**Kick-off: hand-cranked workshop automaton**

A regional museum and several mountain hotels want a table automaton that shows village trades: two cobblers, a boy at a forge and a smith, all carved and painted, all working when a visitor turns a crank. They will take about a dozen a year. It is a premium craft piece, but bench hours still count.

What it must do:
- Each figure does its own recognisable work. To read across a room, every figure's working hand or tool moves at least 15 mm.
- The works are part of the show and stay in sight.
- Visitors turn it at up to 60 turns a minute, some of them backwards. A child should need no more than 5 N at the grip. The grip offers at least 80 mm for a grown hand.
- Someone will lean on the grip: allow 100 N.
- Someone will hold a figure's arm while a friend cranks. Nothing may break, and a caught finger may feel no more than 20 N.

Where it lives:
- On a flat table in a heated room, dry in winter and damp in summer, with some 300 turns on a busy day.
- It is dusted weekly. Small details take a 5 N brush.
- It fits within 1,000 mm long, 550 mm deep and 450 mm high, including the crank's sweep, and weighs under 10 kg, so that one person can carry it.

Upkeep: the owner's handyman must be able to renew whatever snaps and adjust the movements with hand tools, without cutting into painted work.

We have a general wood and metal workshop with a paint bench. Outside firms nearby offer casting, moulding, printing, sheet work, machining and plating, and we buy standard hardware from trade catalogues.

## Design

**1. What the brief comes down to**

Three cases govern.
- 100 N on an 80 mm crank is 8 N m. Turning the works should take about 0.2 N m, or 2.5 N at the grip (an estimate).
- A held arm must stop the works without breaking them.
- Wood moves with the seasons, so the strokes must be adjustable.

**2. The barrel goes behind the stage, the levers under it**

A pegged barrel lies behind the deck, and levers under the deck carry its motion forward. The barrel stays in view, and the deck's front is clear to show the levers.

Putting the barrel under the deck would hide it. The crank needs its axis 120 mm above the table, so the pegs reach 172 mm. The smith's head would rise from 389 to about 430 mm, which leaves little of the 450.

Cams could replace pegs, but each rhythm would need its own cut profile. A peg needs only a drilled hole, and it lets go suddenly, as a hammer blow should. Thirteen hardened 4 mm pegs stand in four tracks of 4, 3, 2 and 4.

**3. A crank that slips**

With a solid crank, 8 N m at the 52 mm peg circle is 154 N on a peg, and well over 200 N in a pull thread. So the crank turns on the left journal through a friction clutch. Nine disc springs press its shank on a fibre washer with 220 N. At a friction of 0.25 and a radius of 6 mm, the washer passes 0.33 N m, and the spring end adds some. I expect 0.4 to 0.6 N m in all, either way.

A shoulder screw seats on the journal and fixes the springs' height, so nobody has to set the clutch. Turned backwards, a peg stops against a lever and the crank slips.

The crank is 80 mm long. At 100 mm, the grip's beads would pass 4 mm above the table. At 80 mm there are 28 mm under the grip, which is enough for fingers about 20 mm thick but not generous. In use the grip turns beyond the table's end, but it must also clear the bench on which the handyman works.

**4. Barrel and bearings**

- The barrel is spruce, 80 mm across and 570 long. Our lathe takes 300 mm between centres, so it is three drums, tenoned and glued. They meet in decorative grooves, which hide the seams.
- The journals are 10 mm C45 in oiled beech posts. 100 N at mid-grip acts 187 mm outside the left post's middle: 18.7 N m, or 191 MPa. At the grip's far end it is 246 MPa, and 280 MPa at the sleeve's cross hole. Normalised C45 yields at about 340.

**5. Levers, threads and strokes**

The levers are 9 mm beech on 3 mm pins. Their grain follows the arms, so neither end is short-grained.

| Moved | Lever swing | Ratio | Stroke |
|---|---|---|---|
| Left cobbler's fist | 4.5° | 5.4 | about 30 mm |
| Right cobbler's fist | 5° | 4.7 | about 24 mm |
| Smith's hammer | 7° | 2.5 | about 24 mm |

A fourth lever nods the right cobbler's head. The left cobbler's lever also draws his other arm outward from its tail.

Waxed linen thread of 0.5 mm leads round corners and through hollow chests, where rods would need bell cranks. The nodding head's thread is braided polyethylene. The smith's short lever pulls harder: 0.6 N m / 52 mm × 150/44 = 39 N. He gets a 1.2 mm waxed linen cord and a wire rod.

A steel wear plate on each tail meets the pegs. It slides 1.5 mm in or out, and its clamp screw is reached through a hole in the deck. Each thread winds on a screw in its lever, like a string on a tuning peg.

The right cobbler's arm is light and flies on after release. His three pegs therefore stand at least 100° apart, 0.28 s at 60 turns a minute.

**6. The boy needs rotation, not strokes**

A 2 mm elastic belt runs from a barrel groove, under two loose pulleys and up to the forge wheel. The ratio is 39/14 = 2.8. The wheel's 9 mm crank moves his fist 18 mm through a jointed arm. Gears would cost more and would not slip when his arm is held.

**7. Stage and figures**

- The base is three spruce boards on battens. The batten holes are 4.5 mm for 3.5 mm screws, so the boards can move a little, but not yet enough (section 10). All forks and rest posts stand on one board.
- The side walls are 104 mm high. The levers' tails rise to about 125 mm above the table, under a deck whose underside is at 134.
- A 3 mm polycarbonate pane closes the front. It stands in a groove in the base, and four screws hold it to the deck's edge.
- The figures are pine, jointed wherever a limb bends, so that the grain runs along it.

**8. Making a dozen a year**

- Boards, posts, levers: routed, then drilled in jigs. Forks and rest posts: sawn and slotted. Battens, stools, bench legs and rails: sawn.
- Figures, anvil and stand: carved from two sides on the router, so no form may be undercut from both.
- Drums, grip, journals, clutch parts, pulleys, lamp post: turned.
- Sheet parts: laser-cut and folded; holes near folds are drilled last.
- Rod, hooks, horns, forge crank: bent wire.
- Crank: welded from arm, shank and spindle.
- Bought: pegs, pins, dowels, screws, washers, disc springs, shoulder screw, eyelets, belt, thread, cord, the table clamp and the pane, cut to size and drilled.

No tool is dedicated beyond drilling jigs.

**9. Assembly and restringing**

1. Glue the drums; fit journals and pegs.
2. Build and paint the figures, bench and forge. Feed the inner threads down the chests before the heads go on.
3. Screw the deck to its walls and fix the figures on it.
4. Screw the base boards to the middle batten. Mount the barrel between its posts, then sleeve, clutch and crank.
5. Add forks, rest posts, levers and belt pulleys.
6. Lower the deck, and screw its walls and the outer battens on from below.
7. Hook in the rod, weld the belt in place, wind up the threads, set the wear plates through the deck, and close the front with its pane.

To change a chest thread, push out the neck pin and lift the head. The left cobbler's arm crank is set in shellac; a drop of spirit frees it.

**10. Check against the brief**

| Target | Verdict |
|---|---|
| 1,000 × 550 × 450 mm | Met: 900 × 476 × 389, with the crank at its rearmost |
| Under 10 kg | Not certain yet: about 8.5 kg by estimate, and some 0.6 kg for the clamp, make 9.1 kg. The first piece must be weighed; if it is too heavy, the base boards must be thinner |
| A dozen a year | Not shown: drilling jigs are the only dedicated tooling, but the bench hours for twelve have still to be added up |
| Hand or tool moves 15 mm | Met when turned slowly: 18 mm at the least, the boy. At 60 turns a minute to be tested |
| Works in sight | Met: barrel behind, levers through the clear pane |
| 80 mm grip | Met: 88 mm between the beads |
| 5 N to turn | To be tested forwards: 2.5 N expected. Missed backwards: the clutch slips at up to 0.6 N m / 80 mm = 7.5 N, so its springs must be softened until it passes less than 0.4 N m |
| 60 turns a minute | To be tested: the right cobbler's fist needs an estimated 0.21 to 0.26 s to land, but the next peg starts to lift after about 0.24 s. The left cobbler's pegs stand 65° apart, which leaves his arm only 0.18 s from stroke to stroke. A cobbler whose fist comes late needs fewer pegs, set wider apart |
| 100 N on the grip | Steel parts hold a single lean by nominal stress, 280 of 340 MPa; fatigue at the sleeve's cross hole, with its notch, has to be worked out. The drum's socket must be deepened (see below), and the left post's screws are to be tested |
| Held arm breaks nothing | To be tested |
| 20 N on a finger | Missed under the cobblers' levers, for a hand from behind. Some 60 mm before their pins, 0.6 N m / 52 mm × 144/61 = 27 N acts on a finger thick enough to be caught there, and more nearer the pins. A clear pane closes the front, 2.6 mm before the furthest reach of the left cobbler's lever; it comes off for winding the threads. But a hand can still come round the walls' rear ends, 160 mm from that place. A guard there must leave the levers' tails free and the barrel in view; it has to be worked out before the release, and the model lacks it. Elsewhere to be tested: about 12 N at a peg's tip and 15 N at the barrel's surface when turned steadily; the barrel's swing adds to that. The clutch does not guard a hand that lies under the grip, so a 100 mm G-clamp, which isn't in the model yet, goes in the box with each piece. It grips the 24 mm of base outside the left wall, in front of the crank, and holds the base's left end flush with the end of the table, so that the grip turns beyond the tabletop |
| 300 turns a day, changing humidity | To be tested, once the boards have more room to move |
| 5 N brush | The lamp post's brass holds, at 24 MPa against a yield of at least 120; its seat in the bench and the other details are to be tested |
| Hand-tool upkeep | Met for threads and strokes; a new belt also needs a heated blade. Met for a broken limb by a spare, since mending it would open a painted glue joint: we paint one more of each figure with every year's dozen and keep it to send out. The handyman exchanges the figure whole, a cobbler with his stool, by its two screws under the deck |
| Premium, with bench hours watched | Not costed: this needs the same hours, and the outside firms' prices |

Weak spots that stay open:
- The nodding thread carries 0.6 N m / 52 mm × 191/70 = 31 N. Waxed linen bears 35 N at its knot, and the barrel's swing might snap it. It would be the cheapest part to lose. But a held figure may break nothing, so this thread is braided polyethylene of the same thickness. Its knots and winding have to be tested, and with them the screw eye and the lever, which now bear the swing.
- Leaning on the crank presses the journal's 64 mm socket with 6 × 18,200 / (10 × 64²) = 2.7 MPa, and 3.4 MPa at the grip's end. C24 spruce is rated at 2.5 MPa across the grain, so the socket must become 80 mm deep, which brings the worst case to 2.2 MPa.
- The 0.4 mm seams between base boards take up little swelling, so the boards should be fitted in a damp-season state. With 6 % more moisture, the middle board grows by 105 mm × 6 × 0.25 % = 1.6 mm between its screws. The holes allow 1 mm at the middle batten and 0.5 mm under the walls, so they must become slots.
- The 9 mm deck spans 658 mm between its walls. Carry the piece by its base. Someone will lift it by the deck all the same, and nails could draw out, so eight screws hold the deck to its walls, in wide holes like the battens'. These must become slots too: the rear deck board grows by 94 mm × 6 × 0.25 % = 1.4 mm between its screws, and the holes allow 1 mm. Such a lift has to be tested.

design.py (build123d, millimetres) builds the pieces and their assembly, and ends with product, the parts list, where each made piece names the folder of its shop programs. Its other words: bodies: what moves as one, the first standing still; joins: how the copies of a body hold; joints: a tree, each at 0 in the pose drawn; stops: copies that meet at the end of a range; loops: pins that close a linkage; couples: gears, screws, belts and cables; followers: pushed along until they touch; springs: their two ends; cables: drawn only; order: each copy with the way it comes from, and how far; show: about six seconds of the product at work; yearly: how many are made in a year; spec: the ratings, loads, sizes and flows of such a product; drives: what moves each axis; tools: tool points with their payload. Part 1 of 4:

FILE: design.py
"""Hand-cranked workshop automaton from the Engadine: two cobblers, a boy at a forge and a smith, worked by a pegged barrel."""

import math
from bisect import bisect
from collections import namedtuple
from functools import cache

from build123d import *


UP = (Align.CENTER, Align.CENTER, Align.MIN)
DOWN = (Align.CENTER, Align.CENTER, Align.MAX)
PX, PY, PZ, NX, NY, NZ = Vector(1, 0, 0), Vector(0, 1, 0), Vector(0, 0, 1), Vector(-1, 0, 0), Vector(0, -1, 0), Vector(0, 0, -1)
Bore = namedtuple("Bore", "at along d depth sink pointed", defaults=[0, False])  # a drilled hole; sink: the diameter of its countersink; pointed: with the drill's cone
Coil = namedtuple("Coil", "d wire coils free fitted")  # a compression spring


def sin(degrees):
    return math.sin(math.radians(degrees))


def cos(degrees):
    return math.cos(math.radians(degrees))


def tan(degrees):
    return math.tan(math.radians(degrees))


def spot(frame, *point):
    """Where a point of that frame lies."""
    return (frame * Pos(*point)).position


def heading(frame, way):
    """Where a direction of that frame points."""
    return spot(frame, way) - frame.position


def aim(at, along):
    """The place of a screw, nail or pin that enters at a point and runs along a direction."""
    return Location(Plane(origin=at, z_dir=-Vector(along)))


# ================================================================ sizes

GLUE = 0.1  # glue line between carved faces, and round a dowel
SCREW_D, SCREW_CLEAR, SCREW_PILOT, SCREW_SINK = 3.5, 4, 2.3, 7.4  # wood screws of the stage
FIGURE_SCREW_D, FIGURE_CLEAR, FIGURE_PILOT, FIGURE_SINK = 3, 3.4, 2, 6.4  # wood screws under the figures
BIG_DOWEL, DOWEL, SMALL_DOWEL, WORK_DOWEL = (6, 20), (4, 16), (3, 10), (3, 16)  # diameter and length
TIGHT, SOLDER = 0.2, 0.05  # a pin's hole in wood is so much smaller; one for solder, or a slip fit in metal, so much larger
EASED = 1  # the edges of stools and hammer
BLUNT = 1.5  # taken off the feather edge of a mitre, which would break
THREAD_D, THREAD_WAY = 0.5, 3  # waxed linen, good for 35 N at a knot, and the holes that it runs through
CORD_D, CORD_HOLE = 1.2, 2
RIVET_WALL, EYELET_D, EYELET_L = 0.5, 4, 8  # tubular rivet DIN 7340, where a thread turns under the deck
ROUND_SCREW, ROUND_PILOT, SMALL_SCREW, SMALL_PILOT = (3, 16), 2, (2, 8), 1.5  # round heads, DIN 96
EYE_WIRE, EYE_BORE, EYE_SHANK, EYE_THREAD, EYE_PILOT = 2, 4, 10, 7, 1.3  # screw eye 2 x 10
EYE_RISE = EYE_SHANK - EYE_THREAD + EYE_WIRE + EYE_BORE / 2  # middle of the eye above the wood

# ---- stage
BATTEN_W, BATTEN_L, BATTEN_T = 50, 400, 10
BATTEN_SCREWS = (35, 75, 135, 240, 305, 380)  # from its front end; the first four go on into a side wall
BASE_L, BASE_T, BASE_CORNER, BASE_CHAMFER = 750, 20, 5, 1
BASE_SEAMS, SEAM = (0, 125, 295, 450), 0.4  # three boards, with room to swell
FLOOR = BATTEN_T + BASE_T
GROOVE_X, GROOVE_Y, GROOVE_W, GROOVE_DEPTH = (98, 418), 103, 12, 8
BASE_NAILS = [(48, 408), (145, 50), (572, 167), (686, 168)]  # flat heads
WALL_X, WALL_T, WALL_H, WALL_FRONT, WALL_L = (35, 715), 22, 104, 30, 267
LEDGE_L, LEDGE_H = 22, 24  # carries the deck's rear edge
BATTENS = [(WALL_X[0], 25), (WALL_X[1], 25), (512, 12)]  # middle and front end
DECK_X, DECK_SEAMS, DECK_T = (7, 743), (WALL_FRONT, 124, 320), 9
CEILING = FLOOR + WALL_H
STAGE = CEILING + DECK_T
CORNER_NOTCH, THREAD_NOTCH_X, THREAD_NOTCH = (19, 30), 136, (14, 22)
DECK_SCREWS = (55, 112, 150, 244)  # two for each board at each wall
PANE_DEEP, PANE_GROOVE, PANE_SCREWS, PANE_HOLE = 3, (4, 4), (60, 270, 480, 690), 4  # the groove's width and depth; the pane hangs clear of its floor
PANE, PANE_SCREW_Z = (WALL_X[1] - WALL_X[0] + WALL_T, 3, STAGE - FLOOR + PANE_DEEP), CEILING + DECK_T / 2  # clear; it lies on the front ends of the walls and the deck's edge
STAPLE_D, STAPLE_SPAN, STAPLE_H, STAPLE_DEEP, STAPLE_BEND = 2, 16, 15, 7, 3.5
STAPLES = [Location((127, 299, STAGE), (0, 0, -45)), Location((147, 297, STAGE), (0, 0, 25))]
NOTCH_EYE = Location((THREAD_NOTCH_X, DECK_SEAMS[2] - THREAD_NOTCH[1], STAGE - 3.5), (-90, 0, 0))  # the awl thread runs between the staples and down through this eye

# ---- barrel and crank
AXIS_Y, AXIS_Z, BARREL_R = 380, 120, 40
BARREL_X, RING_PITCH, RINGS, RING_R, RING_DEPTH = (112, 682), 41, 12, 3, 2
RING_X = [BARREL_X[0] + RING_PITCH * k for k in range(1, RINGS + 1)]
DRUM_ENDS = (BARREL_X[0], RING_X[4], RING_X[8], BARREL_X[1])  # three drums that meet in rings, for a lathe of 300 between centres
TENON_D, TENON_L, TENON_PIN = 36, 25, (6, 35)  # glued, and pinned by a dowel from below
JOURNAL_D, JOURNAL_HOLE, JOURNAL_DEEP = 10, 10.4, 64
DRUM_PINS, DRUM_PIN_ANGLE = (BARREL_X[0] + 55, BARREL_X[1] - 55), 62
THRUST_T, END_PLAY = 2, 0.2  # washer ISO 7089 M10
POST_W, POST_SCREW_Y = 44, 11
LEFT_POST_T, RIGHT_POST_T, RIGHT_POST_R = 28, 16, 13
LEFT_POST_X = BARREL_X[0] - THRUST_T - 2 * END_PLAY - LEFT_POST_T / 2
RIGHT_POST_X = BARREL_X[1] + THRUST_T + 2 * END_PLAY + RIGHT_POST_T / 2
OIL_HOLE = 6
COLLAR_X, COLLAR_D, COLLAR_L = 72, 22, 9
SET_SCREW, SET_PITCH, SET_ANGLE = (4, 6), 0.7, 200  # ISO 4026 M4 in the collar, where a cross hole would weaken the journal
DRUM_PIN, CROSS_PIN = (3, 40), (2, 20)  # spring pins ISO 8752
SLEEVE_X, SLEEVE_D, SLEEVE_L, SLEEVE_PIN, SLEEVE_NOSE = 23, 21, 37, 9, 3
SHANK_X, SHANK_D, SHANK_L = -19, 19, 38
DIMPLE_D, DIMPLE_DEEP, DIMPLE_ROWS, DIMPLES = 3, 0.2, (0, 30), (10, 15, 20, 25)  # two rows on the sleeve: their angles, and how far along it
# The crank turns on the left journal, and disc springs in its hollow shank press it on a fibre washer at the sleeve. Their screw is tightened home: its shoulder
# seats on the journal's end and fixes the stack, so nothing is set. Both rubbing faces together slip at 0.4 to 0.6 N m either way, so a peg gives about 10 N:
# on a finger, on a limb that is held, or on a lever that it meets backward
CLUTCH_WASHER, CLUTCH_BORE, CLUTCH_FLOOR, CRANK_PLUG = (10.2, 14, 1), 12.7, 9, 5  # washer DIN 7603; the bore guides the springs, and its floor lies so far into the shank
DISC_BORE, DISC_D, DISC_T, DISCS, CLUTCH_STACK = 6.2, 12.5, 0.5, 9, 6  # DIN 2093 B: the stack is 7.65 high when free and 4.5 when flat, and gives 220 N as fitted
DISC_FITTED = CLUTCH_STACK / DISCS
CLUTCH_SHOULDER, CLUTCH_HEAD, CLUTCH_NECK = (6, 10), (10, 4.5), (3.86, 2.4)  # shoulder screw ISO 7379
CLUTCH_SCREW, CLUTCH_PITCH, CLUTCH_TAP = (5, 9.5), 0.8, 12  # its thread, with the neck
JOURNAL_X = (SHANK_X + CLUTCH_FLOOR - CLUTCH_STACK + CLUTCH_SHOULDER[1], BARREL_X[0] + JOURNAL_DEEP), (BARREL_X[1] - JOURNAL_DEEP, RIGHT_POST_X + RIGHT_POST_T / 2 + 1)
CRANK_R, CRANK_ANGLE, CRANK_T, CRANK_W, CRANK_BOSSES, CRANK_SPIGOTS = 80, 28, 8, 16, (30, 25), (17, 12)
FERRULE_D, FERRULE_L, SPINDLE_D = 24, 10, 10
GRIP_L, GRIP_D, GRIP_BORE, BEAD_R, BEAD_W, GRIP_PLAY = 109, 24, 10.5, 5.7, 10.6, 0.25
GRIP_CAP_D, GRIP_CAP_T = 22, 3.5
CAP_SCREW, CAP_PITCH, CAP_TAP, CAP_HOLE, CAP_SINK = (4, 12), 0.7, 12, 4.5, 9  # ISO 10642 M4

# ---- pegs and levers
PEG_D, PEG_L, PEG_R, PEG_CHAMFER, OVERLAP = 4, 30, 52, 0.4, 4  # hardened pin ISO 8734
NAILER_PEGS = (10, 270, 170)  # his light arm flies on when a peg lets go: they stand wide apart, so that his fist lands before the next one
FORK_W, FORK_L, FORK_H, FORK_SLOT, FORK_FOOT, FORK_DOWELS = 24, 30, 43, 10, 12, 8
PIVOT_Z, PIVOT_D, PIVOT_HOLE, PIVOT_L = FLOOR + 33, 3, 3.3, 30
LEVER_T, HUB_H, TAIL_H, BELLY_H = 9, 12, 11, 15  # the tail is deepest at its heel
LEVER_GRAIN = Rot(16, 0, 0)  # a lever is drawn along its grain, which rises between front and tail
SMITH_GRAIN = Rot(-8, 0, 0)  # the smith's front is cranked up: his grain halves that bend, so that neither arm is short-grained
PLATE_L, PLATE_T, PLATE_NOSE = 34, 1.5, 8  # the wear plate lies on the tail and stands out by its nose, so a peg meets only steel either way
PLATE_SET, PLATE_GUIDE, PLATE_CLAMP = 1.5, 15, 25  # it slides so far in and out, which sets the stroke; a pin guides it and a screw clamps it, so far from its tip
PLATE_PIN, PLATE_SCREW, PLATE_PILOT = (2.5, 8), (2.5, 10), 1.8  # ISO 2338, and a round head DIN 96
DRIVER_HOLE = 6.5  # in the deck, in line with each plate's screw: the stroke is set from above, with everything rigged
REST_H, REST_FLOOR, HEEL = 70, 41, (-3, 10)  # the rest post's slot guides the tail; the heel lies on its floor, from and to so far behind its front
SPRING_Y, LEVER_SPRING, SPRING_PIN, SPRING_PIN_DEEP = 143, Coil(5, 0.3, 20, 27.5, 22), (3, 16), 6  # 0.04 N/mm: just enough to bring the lever back
TIE_HOLE, SPARE_TIES = 1.5, (131, 137, 153)  # the stitcher's lever has spare holes
WINDER_PROUD, WINDER_BEHIND, WINDER_DROP, TAIL_WINDER = 1.5, 10, 4, (44, 6)  # each thread is wound to length on a screw in its lever, as on a tuning peg
TIP_PROUD = 3  # the nailer's and the smith's stand in the lever's tip, and are turned from the front, with the pane off


def edge_height(corners, y):
    (y0, z0), (y1, z1) = next((a, b) for a, b in zip(corners, corners[1:]) if b[0] >= y)
    return z0 + (z1 - z0) * (y - y0) / (y1 - y0)


class Lever(namedtuple("Lever", "x y swing lift tie pegs top bottom seat grain", defaults=[LEVER_GRAIN])):
    """x, y: its pin. swing: from the rest post to where a peg lets go. lift: how much of that it has made as drawn. tie: its thread, before the pin.
    top, bottom: the edges of its front, from the pin. seat: the height of its spring's seat, if it has one."""

    @property
    def distance(self):
        return math.hypot(AXIS_Y - self.y, AXIS_Z - PIVOT_Z)

    @property
    def tail(self):
        return round(self.distance - PEG_R + OVERLAP)

    @property
    def slope(self):
        """Of the wear plate's face, which points at the pin."""
        release = math.acos((self.distance**2 + self.tail**2 - PEG_R**2) / (2 * self.distance * self.tail))
        return math.degrees(math.atan2(AXIS_Z - PIVOT_Z, AXIS_Y - self.y) + release) - self.swing + self.lift

    @property
    def place(self):
        return Pos(self.x, self.y, PIVOT_Z)

    @property
    def plate(self):
        """From its pin: the tip of its wear plate."""
        return Rot(self.slope, 0, 0) * Pos(0, self.tail, 0)

    @property
    def rest_y(self):
        """The rest post stands where the tail is deep enough for its heel."""
        rest = self.slope - self.lift
        return round(self.y + ((FLOOR + REST_FLOOR - PIVOT_Z) * cos(rest) + BELLY_H) / sin(rest) - HEEL[1] + FORK_L / 2)

    @property
    def peg_angles(self):
        if not self.lift:
            return self.pegs
        above = (AXIS_Y - self.y) * sin(self.slope) - (AXIS_Z - PIVOT_Z) * cos(self.slope)
        corner = math.asin(above / math.hypot(PEG_R - PEG_CHAMFER, PEG_D / 2)) - math.atan2(PEG_D / 2, PEG_R - PEG_CHAMFER)
        return [math.degrees(corner) - self.slope + a for a in self.pegs]

    def top_at(self, before):
        return edge_height([*self.top[::-1], (0, HUB_H / 2)], -before)

    def bottom_at(self, before):
        return edge_height(self.bottom, -before)


LEVERS = {
    "Stitcher": Lever(123, 197, 4.5, 3.7, 104, (0, -65, -130, -195), [(-163, -24)], [(-163, -26.5), (-61, -19), (-47, -19)], -19),
    "Nailer": Lever(293, 202, 5, 0, 90, NAILER_PEGS, [(-92, 1), (-106, -1)], [(-106, -10), (-92, -11), (-66, -13), (-52, -13)], -13),
    "Nodding": Lever(368, 148, 4, 0, 70, (315, 185), [(-98, 3)], [(-98, 0), (-20, -7)], None),
    "Smith": Lever(648, 190, 7, 0, 44, (45, 135, 225, 315), [(-36, 30), (-60, 30)], [(-60, 20), (-38, 18), (-8, -5)], None, SMITH_GRAIN),
}

# ---- forge; its x runs along the crank, its y to the back
FORGE = Location((465, 180, STAGE), (0, 0, -50))
TIN, TIN_BEND = 0.8, 0.8
PAN_W, PAN_L, PAN_Z, PAN_H, PAN_BACK, PAN_ARCH, PAN_CORNER, SKIRT_H = 55, 58, 75, 12, 21, 7, 4, 13
TUYERE = (15, 13, 8)
LEG_X, LEG_Y, LEG_D, LEG_DEEP, FOOT_D, FOOT_T = 23, 24.5, 3.5, 8, 11, 0.8
BRACE_Z, BRACE_D = 31, 2
WHEEL_Y, WHEEL_Z, WHEEL_R, WHEEL_W, WHEEL_HUB = 49, 80, 14, 6, 6  # WHEEL_R at the middle of the belt
CHEEK_GAP, CHEEK_T, CHEEK_R = 21, 1.5, 4
HOOD_W, HOOD_T, HOOD_LEG, HOOD_ANGLE = 19, 1.5, 9, 150
HOOD_R = WHEEL_Y - PAN_L / 2 - HOOD_T
FORGE_CRANK_D, FORGE_THROW, FORGE_CRANK_X, FORGE_CRANK_SLANT, FORGE_CRANK_BEND = 2.5, 9, (-14, 16, 38), 60, 3
PIPE_D, PIPE_R, PIPE_Z, PIPE_END = 3, 18, 40, 72
BELT_D, BELT_X = 2, RING_X[9]
IDLER_Y, IDLER_Z, IDLER_R, IDLER_W = 222, FLOOR + 30, 8, 9
IDLER_AXLE, IDLER_AXLE_L, IDLER_AXLE_HEAD, SPLIT_PIN_D, SPLIT_PIN_END = 4, 28, (6, 1), 1, 2.2  # clevis pin ISO 2341 B and its split pin
AXLE_WASHER, IDLER_PLAY = 0.8, 0.2  # washer ISO 7089 M4; one parts the pulleys, which turn against each other
IDLER_X = (IDLER_W + AXLE_WASHER) / 2 + IDLER_PLAY
GROOVE_RISE = 1.5  # of a pulley's rims above the middle of the belt
BRACKET_T, BRACKET_W, BRACKET_FOOT, BRACKET_SCREW, BRACKET_GAP = 2, 20, 27, 17, 2 * (IDLER_X + IDLER_PLAY) + IDLER_W
BELT_HOLE = (511, 213, 25)

# ---- bench
BENCH = Location((243, 134, STAGE), (0, 0, 4))
TRAY_W, TRAY_L, TRAY_Z, TRAY_T, TRAY_CORNER, RIM_H = 65, 63, 73, 9, 4, 15
BENCH_LEG, BENCH_LEG_TOP, BENCH_SPLAY = 13, (18, 23), 19  # the splay is the same both ways
RAIL_T, RAIL_H, RAIL_Z = 6, 15, 29
LAMP_AT, LAMP_H, LAMP_DEEP, HOOK_D, HOOK_R, HOOK_RISE, HOOK_DROP, HOOK_DEEP = (28, 13), 33, 7, 3, 7.5, 16, 14, 8

# ---- anvil
ANVIL = Location((585, 93, STAGE), (0, 0, -60))
STAND_H, STAND_FOOT, STAND_WAIST, STAND_TOP = 91, (38, 29, 28), (22, 17, 56), (37, 28, 82)  # width, depth, height
ANVIL_H, ANVIL_FACE, HORN_L, BEAK_L = 25, (35, 22), 21, 25

# ---- figures. Each has x forward, y to his left, z up from the deck. Rows are (z, back, front, right, left, fullness)
STOOL, SEAT = (35, 46), (40, 53, 4)
CHEST_BORE, STITCHER_HOLLOW, NAILER_HOLLOW = 18, 44, 36  # both cobblers are hollow
WAY_AHEAD, THREAD_BAR, BAR_RISE = 7, (2, 26), 2  # the thread turns over a steel bar just above the hollow's floor, and hangs free in its way before the chest's middle
PULL_PIN_D, PULL_PIN_L, PULL_PIN_EYE = 2.5, 24, 1.5
# The stitcher's crank is a solid pin, set in the shoulder shaft with shellac, which keeps its eye across the pull. A long loop of the thread swivels in the eye
# and is knotted down in the stool, so no knot is flexed. The eye's mouths are countersunk and polished round, and make room for the loop:
# a drop of spirit frees the pin, and it lifts out through the neck with its thread
CRANK_PIN_D, CRANK_PIN_HEAD, CRANK_THROW, CRANK_PIN_TIP, CRANK_PIN_CHAMFER = 3, (4.5, 2), 20, 1.6, 0.8  # from the shaft's axis to the eye, and on to the tip
CRANK_EYE, CRANK_EYE_SINK, CRANK_EYE_ROUND = 1.2, 3.2, 0.8
STOP_PIN, STOP_R, STOP_REACH = (4, 16), 15, 4  # a pin in his right arm, so far below the shaft, reaches so far into a pocket in his side
STOP_POCKET, STOP_ANGLE = (13, 4.5), -5  # the pocket's wall ends the arm's swing both ways, before the crank meets the chest or the thread is strained
ARM_PLAY, ARM_WASHER, ARM_HOLE = 0.2, 0.3, 2.3  # washer ISO 7089 M2 on a 2 mm nail
FIXED_ARM_DOWELS = (4, 13)  # below the shoulder
HORN_D, HORN_STEM, HORN_R, HORN_ABOVE = 2, 27, 4, 5  # its stem passes above the shoulder's pin, deep into the arm
SHOE_H = 14
SHOE = [(-12, -4, 19, -7, 7, 3), (-2, -4, 19, -8, 8, 3), (6, -4, 16, -8, 8, 3), (13, -4, 10, -8, 8, 3), (22, -4, 8, -6, 6, 2.5)]  # along the foot
WORK_SHOE = [(-17, -2, 15, -6, 6, 3), (-8, -2, 15, -6, 6, 3), (2, -2, 10, -7, 7, 3), (9, -2, 8, -8, 8, 3), (20, -2, 6, -6, 6, 2.5)]
WORK_SHOE_H, HOBNAILS = 13, [(x, side * y) for x, y in ((-13, 2.5), (-7, 3), (5, 4.5), (12, 4)) for side in (1, -1)]
WORK_DOWEL_IN_SHOE, NAIL_PILOT = 6, 0.9
FOREARM = [(-11, -9, 16, -8, 8, 2.4), (2, -11, 18, -9, 9, 2.4), (10, -11, 14, -9, 9, 2.3), (20, -9, 9, -8, 8, 2.2), (40, -5, 5, -5, 5, 2.2),
           (49, -9, 8, -7, 7, 2.5), (60, -9, 9, -7, 7, 2.6)]  # along the forearm; up to a fist
SHORT_FOREARM = [(z - 6 * (z > 20), *rest) for z, *rest in FOREARM]
OPEN_FOREARM = [(-11, -8, 16, -8, 8, 2.4), (2, -10, 18, -9, 9, 2.4), (10, -10, 14, -9, 9, 2.3), (20, -8, 8, -8, 8, 2.2), (37, -5, 5, -6, 6, 2.2),
                (48, -5, 5, -10, 10, 2.6), (64, -4, 3, -9, 9, 2.8)]
KNUCKLES = [(side * a, 54, -0.8, 9, 4, 5) for a in (72, 108) for side in (1, -1)]
FINGERS = [(a, 58, -1.1, 8, 6, 8) for a in (-34, 0, 34)]
THIGH_CLEFT = [(0, 66, -8, 22, 42, 10), (180, 66, -6, 22, 30, 10)]
ELBOW_DROP = 12  # of the forearm's middle, from the cuff

# The stitcher, at the left: his right arm swings to and fro, his left draws the awl outward.
STITCHER = Pos(135, 137, STAGE)
STOOL_PLATE, STOOL_PLATE_AT, STOOL_PLATE_NAILS = (50, 66, 1.5), (-3, -1), (21, 29)
STITCHER_SEAT, STITCHER_WAIST, STITCHER_TOP, COBBLER_SIDE = 46, 80, 157, 19
STITCHER_LAP = [(-20, -4, 44, -18, 18, 2.6), (-4, -4, 46, -21, 21, 2.8), (8, -3, 41, -21, 21, 3), (20, -1, 32, -22, 22, 3.2), (46, 2, 30, -22, 22, 3.4), (66, 3, 24, -21, 21, 3.4)]
STITCHER_KNEE, SHIN_Y = (51, 62), 11.5
STITCHER_SHIN = [(0, -12, 12, -10, 10, 2.4), (5, -13, 13, -11, 11, 2.4), (9, -12, 12, -10, 10, 2.4), (34, -12, 13, -10, 10, 2.5), (50, -13, 13, -10, 10, 2.6), (64, -13, 10, -9, 9, 2.6)]
STITCHER_TRUNK = [(0, -19, 13, -19, 19, 3.2), (25, -18, 15, -20, 20, 3.6), (55, -16, 17, -21, 21, 4), (68, -15, 17, -21, 21, 3.6), (74, -13, 16, -18, 18, 3), (77, -10, 15, -13, 13, 2.3)]
STITCHER_CHEST_X = 3
STITCHER_HEAD = [(-6, -6, 6, -6, 6, 2), (1, -8, 9, -8, 8, 2), (6, -11, 18, -11, 11, 2.1), (13, -14, 21, -14, 14, 2.2), (24, -17, 22, -16, 16, 2.3), (38, -17, 22, -17, 17, 2.4), (55, -15, 21, -17, 17, 2.3)]
STITCHER_FACE, STITCHER_LOOK = (32, 20, 12.5, 4.5), (-85, 20, -32)  # eyes, nose tip, mouth, ridge; turned, tilted, and which way
PLUG_DEEP, PLUG_H, PLUG_OFFSET, PLUG_PIN = 13, 9, -2, (-4, 3)  # the plug that carries his head, and its pin aside and above its foot
SLEEVE = [(-48, -13, 13, -3, 19, 2.5), (-44, -15, 15, -3, 20, 2.5), (-40, -14, 14, -3, 19, 2.5), (-37, -12, 12, -3, 17, 2.5), (-20, -13, 13, -3, 18, 2.6), (0, -12, 12, -3, 16, 2.5)]  # from the top down
STITCHER_RIGHT_SHOULDER, STITCHER_RIGHT_TOP, STITCHER_RIGHT_FOREARM = (4, 138), 154, (-6, -4)  # pitch and turn
STITCHER_LEFT_SHOULDER, STITCHER_LEFT_TOP, STITCHER_LEFT_FOREARM = (2, 146), 154, (2, -8)
SHAFT_D, SHAFT_HEAD, SHAFT_IN_ARM = 5, (8, 1.5), 12
LUG_BALL, LUG_STEM, LUG_DEEP, LUG_PIVOT, LUG_GAP = 8, 4, 7, 4, 2.5
STITCHER_WORK = Location((48, -7, 90), (180, 0, 0))
FIST_WEIGHT = (8, 10)  # brass, let into his right fist from the inside, so that the arm falls right back
FIST_HOLE, SLEEVE_TACK, SHOULDER_TACK = (48.5, -12), (0, -13), (5, 74)  # (x, z) in his right forearm, that upper arm and his trunk
AWL, AWL_WAY = (2, 30), (0.45, -1, -0.14)

# The nailer, who faces him, beats with his right fist over a hobnailed shoe, and nods.
NAILER = Location((349, 135, STAGE), (0, 0, 180))
NAILER_SEAT, NAILER_WAIST, NAILER_TOP = 54, 88, 157
NAILER_LAP = [(-18, -4, 44, -18, 18, 2.6), (-2, -4, 46, -21, 21, 2.8), (12, -4, 41, -21, 21, 3), (24, -4, 30, -22, 22, 3.2), (46, -4, 26, -22, 22, 3.4), (64, -3, 20, -21, 21, 3.4)]
NAILER_KNEE = (48, 64)
NAILER_SHIN = [(0, -9, 14, -10, 10, 2.4), (5, -10, 15, -11, 11, 2.4), (9, -9, 14, -10, 10, 2.4), (34, -13, 13, -10, 10, 2.5), (52, -14, 14, -10, 10, 2.6), (66, -14, 10, -9, 9, 2.6)]
NAILER_TRUNK = [(0, -15, 16, -19, 19, 3.2), (22, -13, 19, -20, 20, 3.8), (48, -11, 21, -21, 21, 4), (60, -10, 21, -21, 21, 3.6), (66, -8, 20, -18, 18, 3), (69, -6, 18, -13, 13, 2.3)]
NAILER_CHEST_X = 6
NAILER_HEAD = [(-18, -7, 3, -5, 5, 2), (-11, -7, 4, -6, 6, 2), (-1, -6, 7, -8, 8, 2), (3, -7, 12, -9, 9, 2), (8, -8, 19, -11, 11, 2.1), (16, -11, 21, -13, 13, 2.2), (27, -14, 22, -16, 16, 2.3), (40, -13, 23, -16, 16, 2.3), (57, -10, 22, -16, 16, 2.2)]
NAILER_FACE, NAILER_TURN, NECK_PIVOT, NECK_PIN = (32, 21, 14, 4), 16, (-3, -3), (2, 26)
NECK_SPRING, NECK_SPRING_Z = Coil(4, 0.3, 10, 11.5, 8.75), -14  # from a pocket in the neck's foot to the chest's wall: it nods the head forward
NAILER_SHOULDER, NAILER_ARM_TOP, TAIL_DEEP = (4, 142), 154, 10
ARM_NAILS, THIGH_TACK = ((1, 2.5), (-5, -7)), (37, 14)  # (x, z) in his left upper arm and his lap
NAILER_RIGHT_SHOULDER, NAILER_RIGHT_TOP = (10, 142), 152
NAILER_LEFT_FOREARM, NAILER_RIGHT_FOREARM = (-4, -10), (16, 12)
NAILER_WORK = Location((51, -13, 95), (180, 0, 0))
NAILER_HORN, NAILER_HORN_HOLE = (0, 20.5), (-12, -31)  # the horn's rise and reach

# The boy stands behind the forge and faces along its -y.
BOY = FORGE * Location((55, 73, 0), (0, 0, -90))
BOY_HEM, BOY_WAIST, BOY_TOP, BOY_SIDE, BOY_LEG_Y = 53, 97, 146, 14, 12
BOY_LEG = [(0, -5, 5, -5, 5, 2), (10, -5, 5, -5, 5, 2), (27, -8, 6, -7, 7, 2.1), (35, -6, 7, -6, 6, 2.1), (41, -7, 7, -7, 7, 2.1)]
BOY_SHOE, BOY_SHOE_H, BOY_TOES = [(-9, -4, 16, -6, 6, 3), (0, -4, 17, -7, 7, 3), (7, -4, 13, -7, 7, 3), (18, -4, 7, -5, 5, 2.5)], 12, (-4, 8)
SHORTS = [(0, -11, 11, -21, 21, 3.4), (6, -12, 12, -22, 22, 3.4), (26, -12, 11, -18, 18, 3), (44, -10, 10, -14, 14, 3.2)]
SHORTS_CLEFT = [(0, 0, -6, 20, 9, 30), (180, 0, -6, 20, 9, 30)]
BOY_TRUNK = [(0, -10, 10, -14, 14, 3.2), (20, -10, 11, -15, 15, 4), (39, -10, 10, -16, 16, 4), (45, -9, 8, -13, 13, 3), (49, -6, 6, -8, 8, 2.2)]
BOY_HEAD = [(0, -5, 5, -5, 5, 2), (2, -6, 8, -6, 6, 2), (5, -8, 13, -8, 8, 2), (12, -9, 15, -10, 10, 2.2), (22, -11, 15, -12, 12, 2.4), (32, -11, 15, -12, 12, 2.4), (44, -11, 15, -12, 12, 2.3)]
BOY_FACE, BOY_TURN = (26, 16, 10, 3.2), 0
BOY_THUMB = [(-90, 24, 2, 45, 3, 3)]
BOY_SHOULDER, BOY_UPPER_L, BOY_FORE_L, BOY_ARM_Y = (2, 137), 34, 39, 7.5
BOY_UPPER = [(-40, -5, 5, 2, 13, 3), (-30, -6, 6, 1, 14, 3), (-10, -7, 7, -1, 13, 3), (8, -6, 6, -2, 11, 3)]
BOY_FORE = [(-46, -7, 7, -6, 6, 2.3), (-38, -7, 7, -6, 6, 2.3), (-28, -4, 4, -4, 4, 2.2), (-10, -5, 5, -5, 5, 2.4), (5, -5, 5, -5, 5, 2.4)]
ELBOW_SLOT, ELBOW_TONGUE, ELBOW_DEEP, ELBOW_PIN = 4.6, 4, 9, (1.5, 10)
AKIMBO = (14, 133), (42, 117), (17, 93)  # shoulder, elbow and hand of his left arm
AKIMBO_UPPER = [(-8, -6, 6, -8, 8, 3), (15, -6, 6, -7, 7, 3), (42, -5, 5, -6, 6, 3)]
AKIMBO_FORE = [(-9, -5, 5, -6, 6, 2.6), (8, -5, 5, -5, 5, 2.3), (21, -3, 3, -3, 3, 2.1), (27, -4, 4, -5, 5, 2.3), (33, -3, 3, -5, 5, 2.3)]

# The smith swings his hammer with both hands; his arms share one axle.
SMITH = Location((646, 119, STAGE), (0, 0, 210))
SMITH_HIP, SMITH_TOP, SMITH_SIDE = 98, 187, 19
SMITH_TRUNK = [(0, -15, 15, -22, 22, 3), (10, -14, 15, -21, 21, 3), (30, -11, 16, -18, 18, 3), (55, -10, 20, -20, 20, 3.8), (76, -9, 21, -21, 21, 3.8), (85, -6, 19, -18, 18, 3), (89, -2, 18, -11, 11, 2.3)]
SMITH_LEGS = {"left": [(0, -3, 21, 4, 25, 2.4), (4, -4, 22, 3, 26, 2.4), (8, -3, 21, 4, 25, 2.4), (38, -6, 20, 3, 24, 2.4), (66, -13, 18, 1, 24, 2.6), (84, -15, 15, 0.2, 22, 3)],
              "right": [(0, -42, -19, -16, 4, 2.4), (4, -42, -17, -17, 4, 2.4), (8, -39, -16, -16, 3, 2.4), (38, -24, 1, -18, 1, 2.4), (66, -16, 13, -22, -0.2, 2.6), (84, -15, 15, -22, -0.2, 3)]}
SMITH_FEET, SMITH_HIP_Y = {"left": (9, 14.5), "right": (-28, -6)}, 11
SMITH_HEAD = [(0, -9, 8, -8, 8, 2), (8, -10, 9, -9, 9, 2), (13, -11, 16, -10, 10, 2.1), (19, -12, 18, -13, 13, 2.3), (29, -15, 19, -15, 15, 2.4), (41, -16, 19, -16, 16, 2.5), (59, -15, 19, -16, 16, 2.4)]
SMITH_FACE, SMITH_NECK_X = (39, 28, 20.5, 5, 1.6), 9
SHORT_SLEEVE = [(-38, -13, 13, -3, 20, 2.8), (-20, -14, 14, -3, 19, 2.8), (0, -12, 12, -3, 16, 2.8)]
THIN_SLEEVE = [(-38, -12, 12, -3, 16, 2.8), (-20, -13, 13, -3, 16, 2.8), (0, -11, 11, -3, 14, 2.8)]
SMITH_SHOULDER, SMITH_ARM_TOP, SMITH_AXLE = (3, 173), 185, (4, 60)
SMITH_RIGHT_FOREARM, SMITH_LEFT_FOREARM = (2, 4), (-7, -4)
SMITH_SHORT_FOREARM = [(-13, -10, 20, -9, 9, 2.4), (0, -12, 22, -10, 10, 2.4), (8, -11, 17, -9, 9, 2.3), (15, -8, 9, -7, 7, 2.2), (22, -7, 7, -7, 7, 2.2), (32, -10, 10, -10, 10, 2.6), (43, -10, 10, -9, 9, 2.6)]
SMITH_LONG_FOREARM = [(-11, -10, 20, -7, 7, 2.4), (0, -11, 22, -8, 8, 2.4), (9, -10, 15, -7, 7, 2.3), (20, -8, 8, -7, 7, 2.2), (42, -4, 5, -5, 5, 2.2), (54, -7, 7, -7, 7, 2.5), (66, -7, 6, -7, 7, 2.6)]
SMITH_DROPS, SMITH_HORN = (17, 14), (40, 23.5)
HAMMER_HEAD, HANDLE_D, HANDLE_TAIL, HANDLE_RISE, HANDLE_DROOP = (9, 9, 26), 2.5, (14, 36), 4, 21
FERRULE_RIVET, FERRULE_RIVET_X = (3.2, 5, 0.3), 11  # a tubular rivet on the handle, with its flange before his left fist
HANDLE_HOLE = 2.8  # in his fists: room to line them up before the glue sets
HAMMER_GRIP, HAMMER_TURN, HAMMER_REACH = (36, 27, STAND_H + GLUE + ANVIL_H + HAMMER_HEAD[2] / 2), -64, 72  # from his left fist
ROD_D, ROD_L, ROD_HOLE = 1.6, 206, 13  # the pull rod hangs from the horn, down through the deck; its length between the hooks' middles
ROD_HOOK_R, ROD_HOOK_ANGLE, ROD_TIP = 2, 270, 0.8


# ================================================================ forms that many pieces share


def row_at(rows, z):
    """The section at height z, on smooth curves that pass through the rows and never overshoot them."""
    k = min(max(bisect([r[0] for r in rows], z) - 1, 0), len(rows) - 2)
    rates = [[(v - u) / (b[0] - a[0]) for u, v in zip(a, b)] for a, b in zip(rows, rows[1:])]
    slopes = [rates[0], *([2 * p * q / (p + q) if p * q > 0 else 0 for p, q in zip(a, b)] for a, b in zip(rates, rates[1:])), rates[-1]]
    h = rows[k + 1][0] - rows[k][0]
    t = (z - rows[k][0]) / h
    return [(1 + 2 * t) * (1 - t) ** 2 * a + t * (1 - t) ** 2 * h * p + t * t * (3 - 2 * t) * b + t * t * (t - 1) * h * q
            for a, b, p, q in zip(rows[k], rows[k + 1], slopes[k], slopes[k + 1])]


def flank(rows, x, z):
    """How far the left side of a carving stands out there."""
    _, x0, x1, y0, y1, n = row_at(rows, z)
    return (y0 + y1) / 2 + (y1 - y0) / 2 * (1 - abs((2 * x - x0 - x1) / (x1 - x0)) ** n) ** (1 / n)


def relief(marks, angle, z):
    """How far the marks raise the skin there. A mark is (angle from the front, z, height, half its angle, reach below, reach above)."""
    return sum(high * math.exp(-abs(((angle - at + 180) % 360 - 180) / wide) ** 2.5 - abs((z - level) / (above if z > level else below)) ** 2.5)
               for at, level, high, wide, below, above in marks)


def carving(rows, foot=0, crown=0, marks=(), step=3, round_by=20):
    """A smooth solid along z through rows (z, back, front, right, left, fullness); fullness 2 is an ellipse, 5 nearly square.
    foot and crown round that end off over so many millimetres; 0 leaves it flat."""
    low, high = rows[0][0], rows[-1][0]
    count = max(round((high - crown - low - foot) / step), 1)
    ends = [min(max(round(max(depth, (r[2] - r[1]) / 2) * 1.3 / step), 5), 16) if depth else 0 for depth, r in ((foot, rows[0]), (crown, rows[-1]))]
    stations = [(low + foot * (1 - sin(82 * k / ends[0])), cos(82 * k / ends[0])) for k in range(ends[0], 0, -1)]
    stations += [(low + foot + (high - crown - low - foot) * k / count, 1) for k in range(count + 1)]
    stations += [(high - crown * (1 - sin(82 * k / ends[1])), cos(82 * k / ends[1])) for k in range(1, ends[1] + 1)]
    turns = [360 * k / round_by - 180 for k in range(round_by)]
    if marks:
        turns = [a - 28 * sin(a) for a in turns]  # closer together in front, where the marks are
    with BuildPart() as solid:
        for z, size in stations:
            _, x0, x1, y0, y1, n = row_at(rows, z)
            points = []
            for a in turns:
                reach, rise = 0.5 / (abs(cos(a)) ** n + abs(sin(a)) ** n) ** (1 / n), relief(marks, a, z)
                points.append(((x0 + x1) / 2 + ((x1 - x0) * reach + rise) * cos(a) * size, (y0 + y1) / 2 + ((y1 - y0) * reach + rise) * sin(a) * size))
            with BuildSketch(Plane.XY.offset(z)):
                make_face(Edge.make_spline(points, periodic=True, parameters=[*turns, 180]))
        loft()
    return solid.part


def face_marks(eye, nose, mouth, ridge, moustache=0):
    """A face, from the heights of its eyes, nose tip and mouth; ridge is how far the nose stands out."""
    middle = [(0, nose, ridge, 10, 1.8, 0.85 * (eye - nose)),  # nose
              (0, eye + 1, 0.9, 7, 4, 5),  # its bridge
              (0, mouth + 1.6, 1.2, 17, 1.2, 1.8), (0, mouth - 1.8, 1.1, 14, 1.4, 1.1),  # lips
              (0, mouth, -0.7, 21, 1.1, 1.1),  # mouth
              (0, mouth - 7, 1, 24, 3, 2.5)]  # chin
    paired = [(27, eye + 0.5, -2.8, 19, 5, 3.2),  # eye socket
              (27, eye, 1.6, 11, 1.7, 1.7),  # eye
              (26, eye + 5, 0.8, 20, 1.4, 3),  # brow
              (13, nose + 0.3, 1.2, 6, 1.5, 2),  # nostril
              (44, eye - 8, 0.7, 18, 5, 3),  # cheekbone
              (95, eye - 2, 2.8, 13, 6.5, 5.5), (88, eye - 2, -1.2, 7, 3.2, 3.2),  # ear and its hollow
              (12, mouth + 2.6, moustache, 13, 1.5, 1.5), (29, mouth + 0.6, moustache, 9, 1.8, 1.6)]
    return middle + paired + [(-m[0], *m[1:]) for m in paired]


def along_x(pitch=0, drop=0):
    """Lays a carving along +x with its front upward."""
    return Location(Plane(origin=(0, 0, -drop), x_dir=(-sin(pitch), 0, cos(pitch)), z_dir=(cos(pitch), 0, sin(pitch))))


def cut_off(at, side):
    """Takes away all that lies on that side of a point."""
    split(bisect_by=Plane(origin=at, z_dir=side), keep=Keep.BOTTOM)


def joint_face(at, side):
    """A flat that is glued to the next piece."""
    cut_off(Vector(at) - Vector(side).normalized() * GLUE / 2, side)


def drill(bores):
    for at, along, d, depth, sink, pointed in bores:
        with Locations(aim(at, along)):
            Cylinder(d / 2, depth, align=DOWN, mode=Mode.SUBTRACT)
            if sink:
                Cone(0, sink / 2, sink / 2, align=DOWN, mode=Mode.SUBTRACT)
            if pointed:
                with Locations((0, 0, -depth)):
                    Cone(0, d / 2, d / 2 / tan(59), align=DOWN, mode=Mode.SUBTRACT)


def dowel_hole(at, along, dowel=DOWEL):
    return Bore(Vector(at) - Vector(along) * 0.5, along, dowel[0] + GLUE, dowel[1] / 2 + 1)


def seen_from(frame, bores):
    """The same holes in the coordinates of a piece that stands in that frame."""
    return [b._replace(at=spot(frame.inverse(), Vector(b.at)), along=heading(frame.inverse(), Vector(b.along))) for b in bores]


def block(size, bores=(), edge=0):
    """A length of planed stock that stands on z = 0."""
    with BuildPart() as part:
        with BuildSketch():
            RectangleRounded(*size[:2], edge) if edge else Rectangle(*size[:2])
        extrude(amount=size[2])
        drill(bores)
    return part.part


def turned(outline, bores=()):
    """A turned piece about z. The outline is (radius, z); a third number joins that point to the last by an arc of that radius."""
    with BuildPart() as part:
        with BuildSketch(Plane.XZ):
            with BuildLine():
                for a, b in zip(outline, outline[1:] + outline[:1]):
                    RadiusArc(a[:2], b[:2], b[2]) if len(b) > 2 else Line(a[:2], b)
            make_face()
        revolve(axis=Axis.Z)
        drill(bores)
    return part.part


def coil_room(coil):
    with BuildPart() as spring:
        Cylinder(coil.d / 2, coil.fitted, align=UP)
        Cylinder(coil.d / 2 - coil.wire, coil.fitted, align=UP, mode=Mode.SUBTRACT)
    return spring.part


Bending = namedtuple("Bending", "d start heading toward moves")  # moves: ("FEED", length), ("BEND", angle, radius), ("TURN", angle)


def bent(wire, bores=()):
    at, ahead, side = Vector(wire.start), Vector(wire.heading), Vector(wire.toward)
    with BuildPart() as part:
        with BuildLine() as path:
            for word, value, *radius in wire.moves:
                if word == "FEED":
                    Line(at, at := at + ahead * value)
                elif word == "TURN":
                    side = side * cos(value) + ahead.cross(side) * sin(value)
                else:
                    middle, end = (at + ahead * radius[0] * sin(a) + side * radius[0] * (1 - cos(a)) for a in (value / 2, value))
                    ThreePointArc(at, middle, end)
                    at, ahead, side = end, ahead * cos(value) + side * sin(value), side * cos(value) - ahead * sin(value)
        with BuildSketch(Plane(origin=wire.start, z_dir=wire.heading)):
            Circle(wire.d / 2)
        sweep(path=path.wire())
        drill(bores)
    return part.part


def staple(d, span, height, radius):
    """A square U on two legs that end at z = 0."""
    leg, corner = ("FEED", height - radius), ("BEND", 90, radius)
    return Bending(d, (-span / 2, 0, 0), PZ, PX, [leg, corner, ("FEED", span - 2 * radius), corner, leg])


def flange(edge, out, length, outline, t, radius):
    """A wall folded up through 90 degrees. edge: the middle of the flat's edge, on its outer face; outline: (along, height) of the wall above the bend."""
    across = PZ.cross(out)
    with BuildPart() as part:
        with BuildSketch(Plane(origin=edge, x_dir=out, z_dir=-across)):
            with Locations((0, radius + t)):
                Circle(radius + t)
                Circle(radius, mode=Mode.SUBTRACT)
            Rectangle(radius + t, radius + t, align=Align.MIN, mode=Mode.INTERSECT)
        extrude(amount=length / 2, both=True)
        with BuildSketch(Plane(origin=Vector(edge) + Vector(out) * radius, x_dir=across, z_dir=out)):
            with BuildLine():
                points = [(-length / 2, radius + t), (length / 2, radius + t), *outline]
                for a, b in zip(points, points[1:] + points[:1]):
                    RadiusArc(a[:2], b[:2], b[2]) if len(b) > 2 else Line(a[:2], b)
            make_face()
        extrude(amount=t, dir=out)
    return part.part


# ================================================================ stage

LEVER_EYES = {name: Vector(LEVERS[name].x, LEVERS[name].y - LEVERS[name].tie, CEILING) for name in ("Stitcher", "Nailer", "Nodding")}
POST_SCREWS = [(x, AXIS_Y + side * POST_SCREW_Y) for x in (LEFT_POST_X, RIGHT_POST_X) for side in (-1, 1)]
FORK_PINS = [(lever.x, lever.y + side * FORK_DOWELS) for lever in LEVERS.values() for side in (-1, 1)]
REST_PINS = [(lever.x, lever.rest_y + side * FORK_DOWELS) for lever in LEVERS.values() for side in (-1, 1)]
SPRINGS = [Vector(lever.x, SPRING_Y, PIVOT_Z + lever.seat - LEVER_SPRING.fitted) for lever in LEVERS.values() if lever.seat]
BRACKETS = [Location((BELT_X + side * BRACKET_GAP / 2, IDLER_Y, FLOOR), (0, 0, turn)) for side, turn in ((-1, 180), (1, 0))]
WALL_SCREWS = [(x, front + y) for x, front in BATTENS[:2] for y in BATTEN_SCREWS[:4]]
CLEAT_SCREWS = [(BATTENS[2][0], BATTENS[2][1] + y) for y in BATTEN_SCREWS]
BATTEN_END_SCREWS = [(x, front + y) for x, front in BATTENS[:2] for y in BATTEN_SCREWS[4:]]
BASE_HOLES = [
    *[Bore((x, y, BATTEN_T), PZ, SCREW_CLEAR, BASE_T) for x, y in WALL_SCREWS],
    *[Bore((x, y, BATTEN_T), PZ, SCREW_PILOT, 16) for x, y in CLEAT_SCREWS + BATTEN_END_SCREWS],
    *[Bore((x, y, BATTEN_T), PZ, SCREW_CLEAR, BASE_T, SCREW_SINK) for x, y in POST_SCREWS],
    *[Bore((x, y, FLOOR), NZ, BIG_DOWEL[0] + GLUE, 12.5) for x, y in FORK_PINS + REST_PINS],
    *[Bore((at.X, at.Y, FLOOR), NZ, LEVER_SPRING.d + 1, FLOOR - at.Z) for at in SPRINGS],
    *[Bore(spot(place, BRACKET_SCREW, 0, 0), NZ, ROUND_PILOT, 15) for place in BRACKETS],
]
BASE_BOARDS = [Pos(0, y, BATTEN_T) for y in BASE_SEAMS[:-1]]
DECK_BOARDS = [Pos(DECK_X[0], y, CEILING) for y in DECK_SEAMS[:-1]]


def holes_of_board(holes, place, width):
    return [h._replace(at=Vector(h.at) - place.position) for h in holes if 0 <= Vector(h.at).Y - place.position.Y < width]


def base_holes(k):
    return holes_of_board(BASE_HOLES, BASE_BOARDS[k], BASE_SEAMS[k + 1] - BASE_SEAMS[k])


def base_outline(k):
    width = BASE_SEAMS[k + 1] - BASE_SEAMS[k] - SEAM * (k < 2)
    with BuildSketch() as outline:
        Rectangle(BASE_L, width, align=Align.MIN)
        if k != 1:
            fillet(outline.vertices().group_by(Axis.Y)[k // 2], BASE_CORNER)
    return outline.sketch


def groove_outline():
    with BuildSketch() as outline:
        with Locations((sum(GROOVE_X) / 2, GROOVE_Y)):
            SlotOverall(GROOVE_X[1] - GROOVE_X[0], GROOVE_W)
    return outline.sketch

def pane_groove_outline():
    with BuildSketch() as outline:
        with Locations((BASE_L / 2, WALL_FRONT - PANE[1] / 2)):
            SlotOverall(PANE[0] + 2 * PANE_GROOVE[0], PANE_GROOVE[0])
    return outline.sketch


def make_base_board(k):
    with BuildPart() as board:
        extrude(base_outline(k), BASE_T)
        chamfer(board.edges().group_by(Axis.Z)[-1], BASE_CHAMFER)
        if k == 0:
            extrude(Pos(0, 0, BASE_T) * groove_outline(), -GROOVE_DEPTH, mode=Mode.SUBTRACT)
            extrude(Pos(0, 0, BASE_T) * pane_groove_outline(), -PANE_GROOVE[1], mode=Mode.SUBTRACT)
        drill(base_holes(k))
    return board.part


BATTEN_HOLES = [Bore((0, y - BATTEN_L / 2, 0), PZ, SCREW_CLEAR + 0.5, BATTEN_T, SCREW_SINK) for y in BATTEN_SCREWS]  # wide, so that the boards can move


def make_batten():
    return block((BATTEN_W, BATTEN_L, BATTEN_T), BATTEN_HOLES)


WALL_OUTLINE = [(0, 0), (WALL_L, 0), (WALL_L, WALL_H - LEDGE_H), (WALL_L + LEDGE_L, WALL_H - LEDGE_H), (WALL_L + LEDGE_L, WALL_H), (0, WALL_H)]
WALL_HOLES = [*[Bore((0, y - WALL_FRONT, 0), PZ, SCREW_PILOT, 22) for _, y in WALL_SCREWS[:4]],
              *[Bore((0, y - WALL_FRONT, WALL_H), NZ, SCREW_PILOT, 18) for y in DECK_SCREWS]]


def wall_outline():
    with BuildSketch(Plane.YZ) as outline:
        Polygon(*WALL_OUTLINE, align=None)
        fillet(outline.vertices().sort_by_distance((*WALL_OUTLINE[2], 0))[0], 6)
    return outline.sketch


def make_side_wall():
    with BuildPart() as wall:
        extrude(wall_outline(), WALL_T / 2, both=True)
        drill(WALL_HOLES)
    return wall.part


STOOL_SCREWS, STOOL_DOWEL = {"Stitcher": [(-3, -3), (0, 14)], "Nailer": [(-3, 3), (0, -14)]}, (-7, 0)  # the screws keep clear of the deck's seam
STITCHER_WAY = (STITCHER_CHEST_X + WAY_AHEAD, 0)
NAILER_WAY = (NAILER_CHEST_X + WAY_AHEAD * cos(NAILER_TURN), WAY_AHEAD * sin(NAILER_TURN))
EYELETS = {name: spot(frame, *at, -DECK_T) for name, frame, at in (("Stitcher", STITCHER, STITCHER_WAY), ("Nailer", NAILER, NAILER_HORN_HOLE), ("Nodding", NAILER, NAILER_WAY))}
FORGE_LEGS = [FORGE * Pos(a * LEG_X, b * LEG_Y) for a in (-1, 1) for b in (-1, 1)]
FIGURE_FEET = {"stools": [spot(frame, *at) for frame, places in zip((STITCHER, NAILER), STOOL_SCREWS.values()) for at in places],
               "legs": [*[spot(BOY, 0, side * BOY_LEG_Y) for side in (-1, 1)], *[spot(SMITH, *at) for at in SMITH_FEET.values()]], "stand": [spot(ANVIL, x, 0) for x in (-9, 9)]}


def driver_hole(lever):
    """It leans as the plate's screw does; over a lever that is drawn lifted, it serves from rest to there."""
    screw = lever.place * Rot(-lever.lift / 2, 0, 0) * lever.plate * Pos(0, -PLATE_CLAMP, 0)
    up = heading(screw, PZ)
    start = spot(screw, 0, 0, (STAGE + DRIVER_HOLE / 4 - screw.position.Z) / up.Z)
    return Bore(start, -up, DRIVER_HOLE, (DECK_T + DRIVER_HOLE / 2) / up.Z)


def deck_holes(k):
    def below(at):
        return at.X, at.Y, CEILING

    holes = [
        *[Bore(below(at), PZ, FIGURE_CLEAR, DECK_T, FIGURE_SINK) for at in sum(FIGURE_FEET.values(), [])],
        *[Bore(at, PZ, EYELET_D + GLUE, DECK_T) for at in EYELETS.values()],
        *[Bore(at, PZ, EYE_PILOT, EYE_THREAD) for at in LEVER_EYES.values()],
        Bore(NOTCH_EYE.position, NY, EYE_PILOT, EYE_THREAD + 1),
        *[Bore(place.position, NZ, LEG_D + 0.1, LEG_DEEP) for place in FORGE_LEGS],
        *[Bore(spot(place, side * STAPLE_SPAN / 2, 0), NZ, STAPLE_D + GLUE, STAPLE_DEEP) for place in STAPLES for side in (-1, 1)],
        Bore((*BELT_HOLE[:2], STAGE), NZ, BELT_HOLE[2], DECK_T),
        Bore((ROD_AT_DECK.X, ROD_AT_DECK.Y, STAGE), NZ, ROD_HOLE, DECK_T),
        *[driver_hole(lever) for lever in LEVERS.values()],
        *[Bore((x, y, STAGE), NZ, SCREW_CLEAR + 0.5, DECK_T, SCREW_SINK) for x in WALL_X for y in DECK_SCREWS],  # wide, like the battens'
        *[Bore((x, WALL_FRONT, PANE_SCREW_Z), PY, ROUND_PILOT, 14) for x in PANE_SCREWS],
    ]
    return holes_of_board(holes, DECK_BOARDS[k], DECK_SEAMS[k + 1] - DECK_SEAMS[k])


def deck_outline(k):
    width = DECK_SEAMS[k + 1] - DECK_SEAMS[k] - SEAM * (k == 0)
    with BuildSketch() as outline:
        Rectangle(DECK_X[1] - DECK_X[0], width, align=Align.MIN)
        if k == 1:
            with Locations((0, width)):
                RectangleRounded(2 * CORNER_NOTCH[0], 2 * CORNER_NOTCH[1], 3.5, mode=Mode.SUBTRACT)
            with Locations((THREAD_NOTCH_X - DECK_X[0], width)):
                RectangleRounded(THREAD_NOTCH[0], 2 * THREAD_NOTCH[1], 6, mode=Mode.SUBTRACT)
    return outline.sketch


def make_deck_board(k):
    with BuildPart() as board:
        extrude(deck_outline(k), DECK_T)
        drill(deck_holes(k))
    return board.part


GUIDE_STAPLE = staple(STAPLE_D, STAPLE_SPAN, STAPLE_H + STAPLE_DEEP, STAPLE_BEND)


def make_guide_staple():
    return bent(GUIDE_STAPLE)


# ================================================================ barrel and crank; turned pieces lie along z


def on_axis(x):
    """Lays a turned piece on the barrel's axis: its z along +x, its x toward the stage."""
    return Location(Plane(origin=(x, AXIS_Y, AXIS_Z), x_dir=NY, z_dir=PX))


def radial(angle):
    """The direction at a peg angle, in the coordinates of a piece on the axis."""
    return Vector(cos(angle), -sin(angle), 0)


def cross_hole(z, d, pin, angle=DRUM_PIN_ANGLE):
    return Bore(radial(angle) * d / 2 + (0, 0, z), -radial(angle), pin[0], d)


def drum_outline(k):
    start, length = DRUM_ENDS[k], DRUM_ENDS[k + 1] - DRUM_ENDS[k]
    half, floor = math.sqrt(RING_R**2 - (RING_R - RING_DEPTH) ** 2), BARREL_R - RING_DEPTH
    if k == 0:
        points = [(0, JOURNAL_DEEP), (JOURNAL_D / 2, JOURNAL_DEEP), (JOURNAL_D / 2, 0), (BARREL_R - 1, 0), (BARREL_R, 1)]
    else:
        points = [(0, -TENON_L), (TENON_D / 2 - 1, -TENON_L), (TENON_D / 2 - GLUE / 2, 1 - TENON_L), (TENON_D / 2 - GLUE / 2, 0), (floor, 0), (BARREL_R, half, RING_R)]
    for x in RING_X:
        if 0 < x - start < length:
            points += [(BARREL_R, x - start - half), (BARREL_R, x - start + half, RING_R)]
    if k == 2:
        return points + [(BARREL_R, length - 1), (BARREL_R - 1, length), (JOURNAL_D / 2, length), (JOURNAL_D / 2, length - JOURNAL_DEEP), (0, length - JOURNAL_DEEP)]
    return points + [(BARREL_R, length - half), (floor, length, RING_R), (TENON_D / 2, length), (TENON_D / 2, length - TENON_L - 1), (0, length - TENON_L - 1)]


def drum_holes(k):
    start, end = DRUM_ENDS[k:k + 2]
    pegs = [Bore(radial(a) * BARREL_R + (0, 0, lever.x - start), -radial(a), PEG_D - TIGHT, BARREL_R - PEG_R + PEG_L)
            for lever in LEVERS.values() if start < lever.x < end for a in lever.peg_angles]
    pins = [cross_hole(x - start, 2 * BARREL_R, DRUM_PIN, DRUM_PIN_ANGLE + a)._replace(depth=BARREL_R - JOURNAL_D / 2 + 1) for x in DRUM_PINS if start < x < end for a in (0, 180)]
    socket = Bore(radial(-90) * BARREL_R + (0, 0, end - start - TENON_L / 2), radial(90), TENON_PIN[0] + GLUE, BARREL_R - TENON_D / 2 + 1)
    tenon = Bore(radial(-90) * TENON_D / 2 - (0, 0, TENON_L / 2), radial(90), TENON_PIN[0] + GLUE, TENON_PIN[1] - BARREL_R + TENON_D / 2 + 1)
    return pegs + pins + [socket] * (k < 2) + [tenon] * (k > 0)


def make_drum(k):
    return turned(drum_outline(k), drum_holes(k))


def rod_outline(d, length, chamfer_by=0.5):
    return [(0, 0), (d / 2 - chamfer_by, 0), (d / 2, chamfer_by), (d / 2, length - chamfer_by), (d / 2 - chamfer_by, length), (0, length)]


def tube_outline(d, bore, length, chamfer_by=0.5):
    return [(bore / 2, 0), *rod_outline(d, length, chamfer_by)[1:-1], (bore / 2, length)]


JOURNAL_FIT, JOURNAL_FIT_L = JOURNAL_D - 0.05, COLLAR_X + COLLAR_L + 1 - JOURNAL_X[0][0]  # slides into collar, sleeve and crank
JOURNAL_PINS = {SLEEVE_X + SLEEVE_PIN: CROSS_PIN, DRUM_PINS[0]: DRUM_PIN}, {DRUM_PINS[1]: DRUM_PIN}


def journal_outline(k):
    bar, tapped = rod_outline(JOURNAL_D, JOURNAL_X[k][1] - JOURNAL_X[k][0]), [(0, CLUTCH_TAP), (CLUTCH_SCREW[0] / 2, CLUTCH_TAP), (CLUTCH_SCREW[0] / 2, 0)]
    return bar if k else [*tapped, *rod_outline(JOURNAL_FIT, 0)[1:3], (JOURNAL_FIT / 2, JOURNAL_FIT_L), (JOURNAL_D / 2, JOURNAL_FIT_L + 0.5), *bar[3:]]


def journal_holes(k):
    return [cross_hole(x - JOURNAL_X[k][0], JOURNAL_D, pin) for x, pin in JOURNAL_PINS[k].items()]


def make_journal(k):
    return turned(journal_outline(k), journal_holes(k))


def spigot(hole):
    """It slides into the crank arm before it is welded."""
    r = hole / 2 - 0.03
    return [(r - 0.5, -CRANK_T), (r, 0.5 - CRANK_T), (r, 0)]


LEAD_IN = 0.4
COLLAR_OUTLINE, COLLAR_HOLES = tube_outline(COLLAR_D, JOURNAL_D, COLLAR_L), [cross_hole(COLLAR_L / 2, COLLAR_D, SET_SCREW, SET_ANGLE)._replace(depth=COLLAR_D / 2 - 2)]
COUPLING_OUTLINE = [(JOURNAL_D / 2, -SLEEVE_NOSE), (CLUTCH_WASHER[1] / 2, -SLEEVE_NOSE), (CLUTCH_WASHER[1] / 2, 0), *tube_outline(SLEEVE_D, JOURNAL_D, SLEEVE_L)[1:]]
COUPLING_HOLES = [cross_hole(SLEEVE_PIN, SLEEVE_D, CROSS_PIN),
                  *[Bore(radial(a) * SLEEVE_D / 2 + (0, 0, z), -radial(a), DIMPLE_D, DIMPLE_DEEP, pointed=True) for a in DIMPLE_ROWS for z in DIMPLES]]
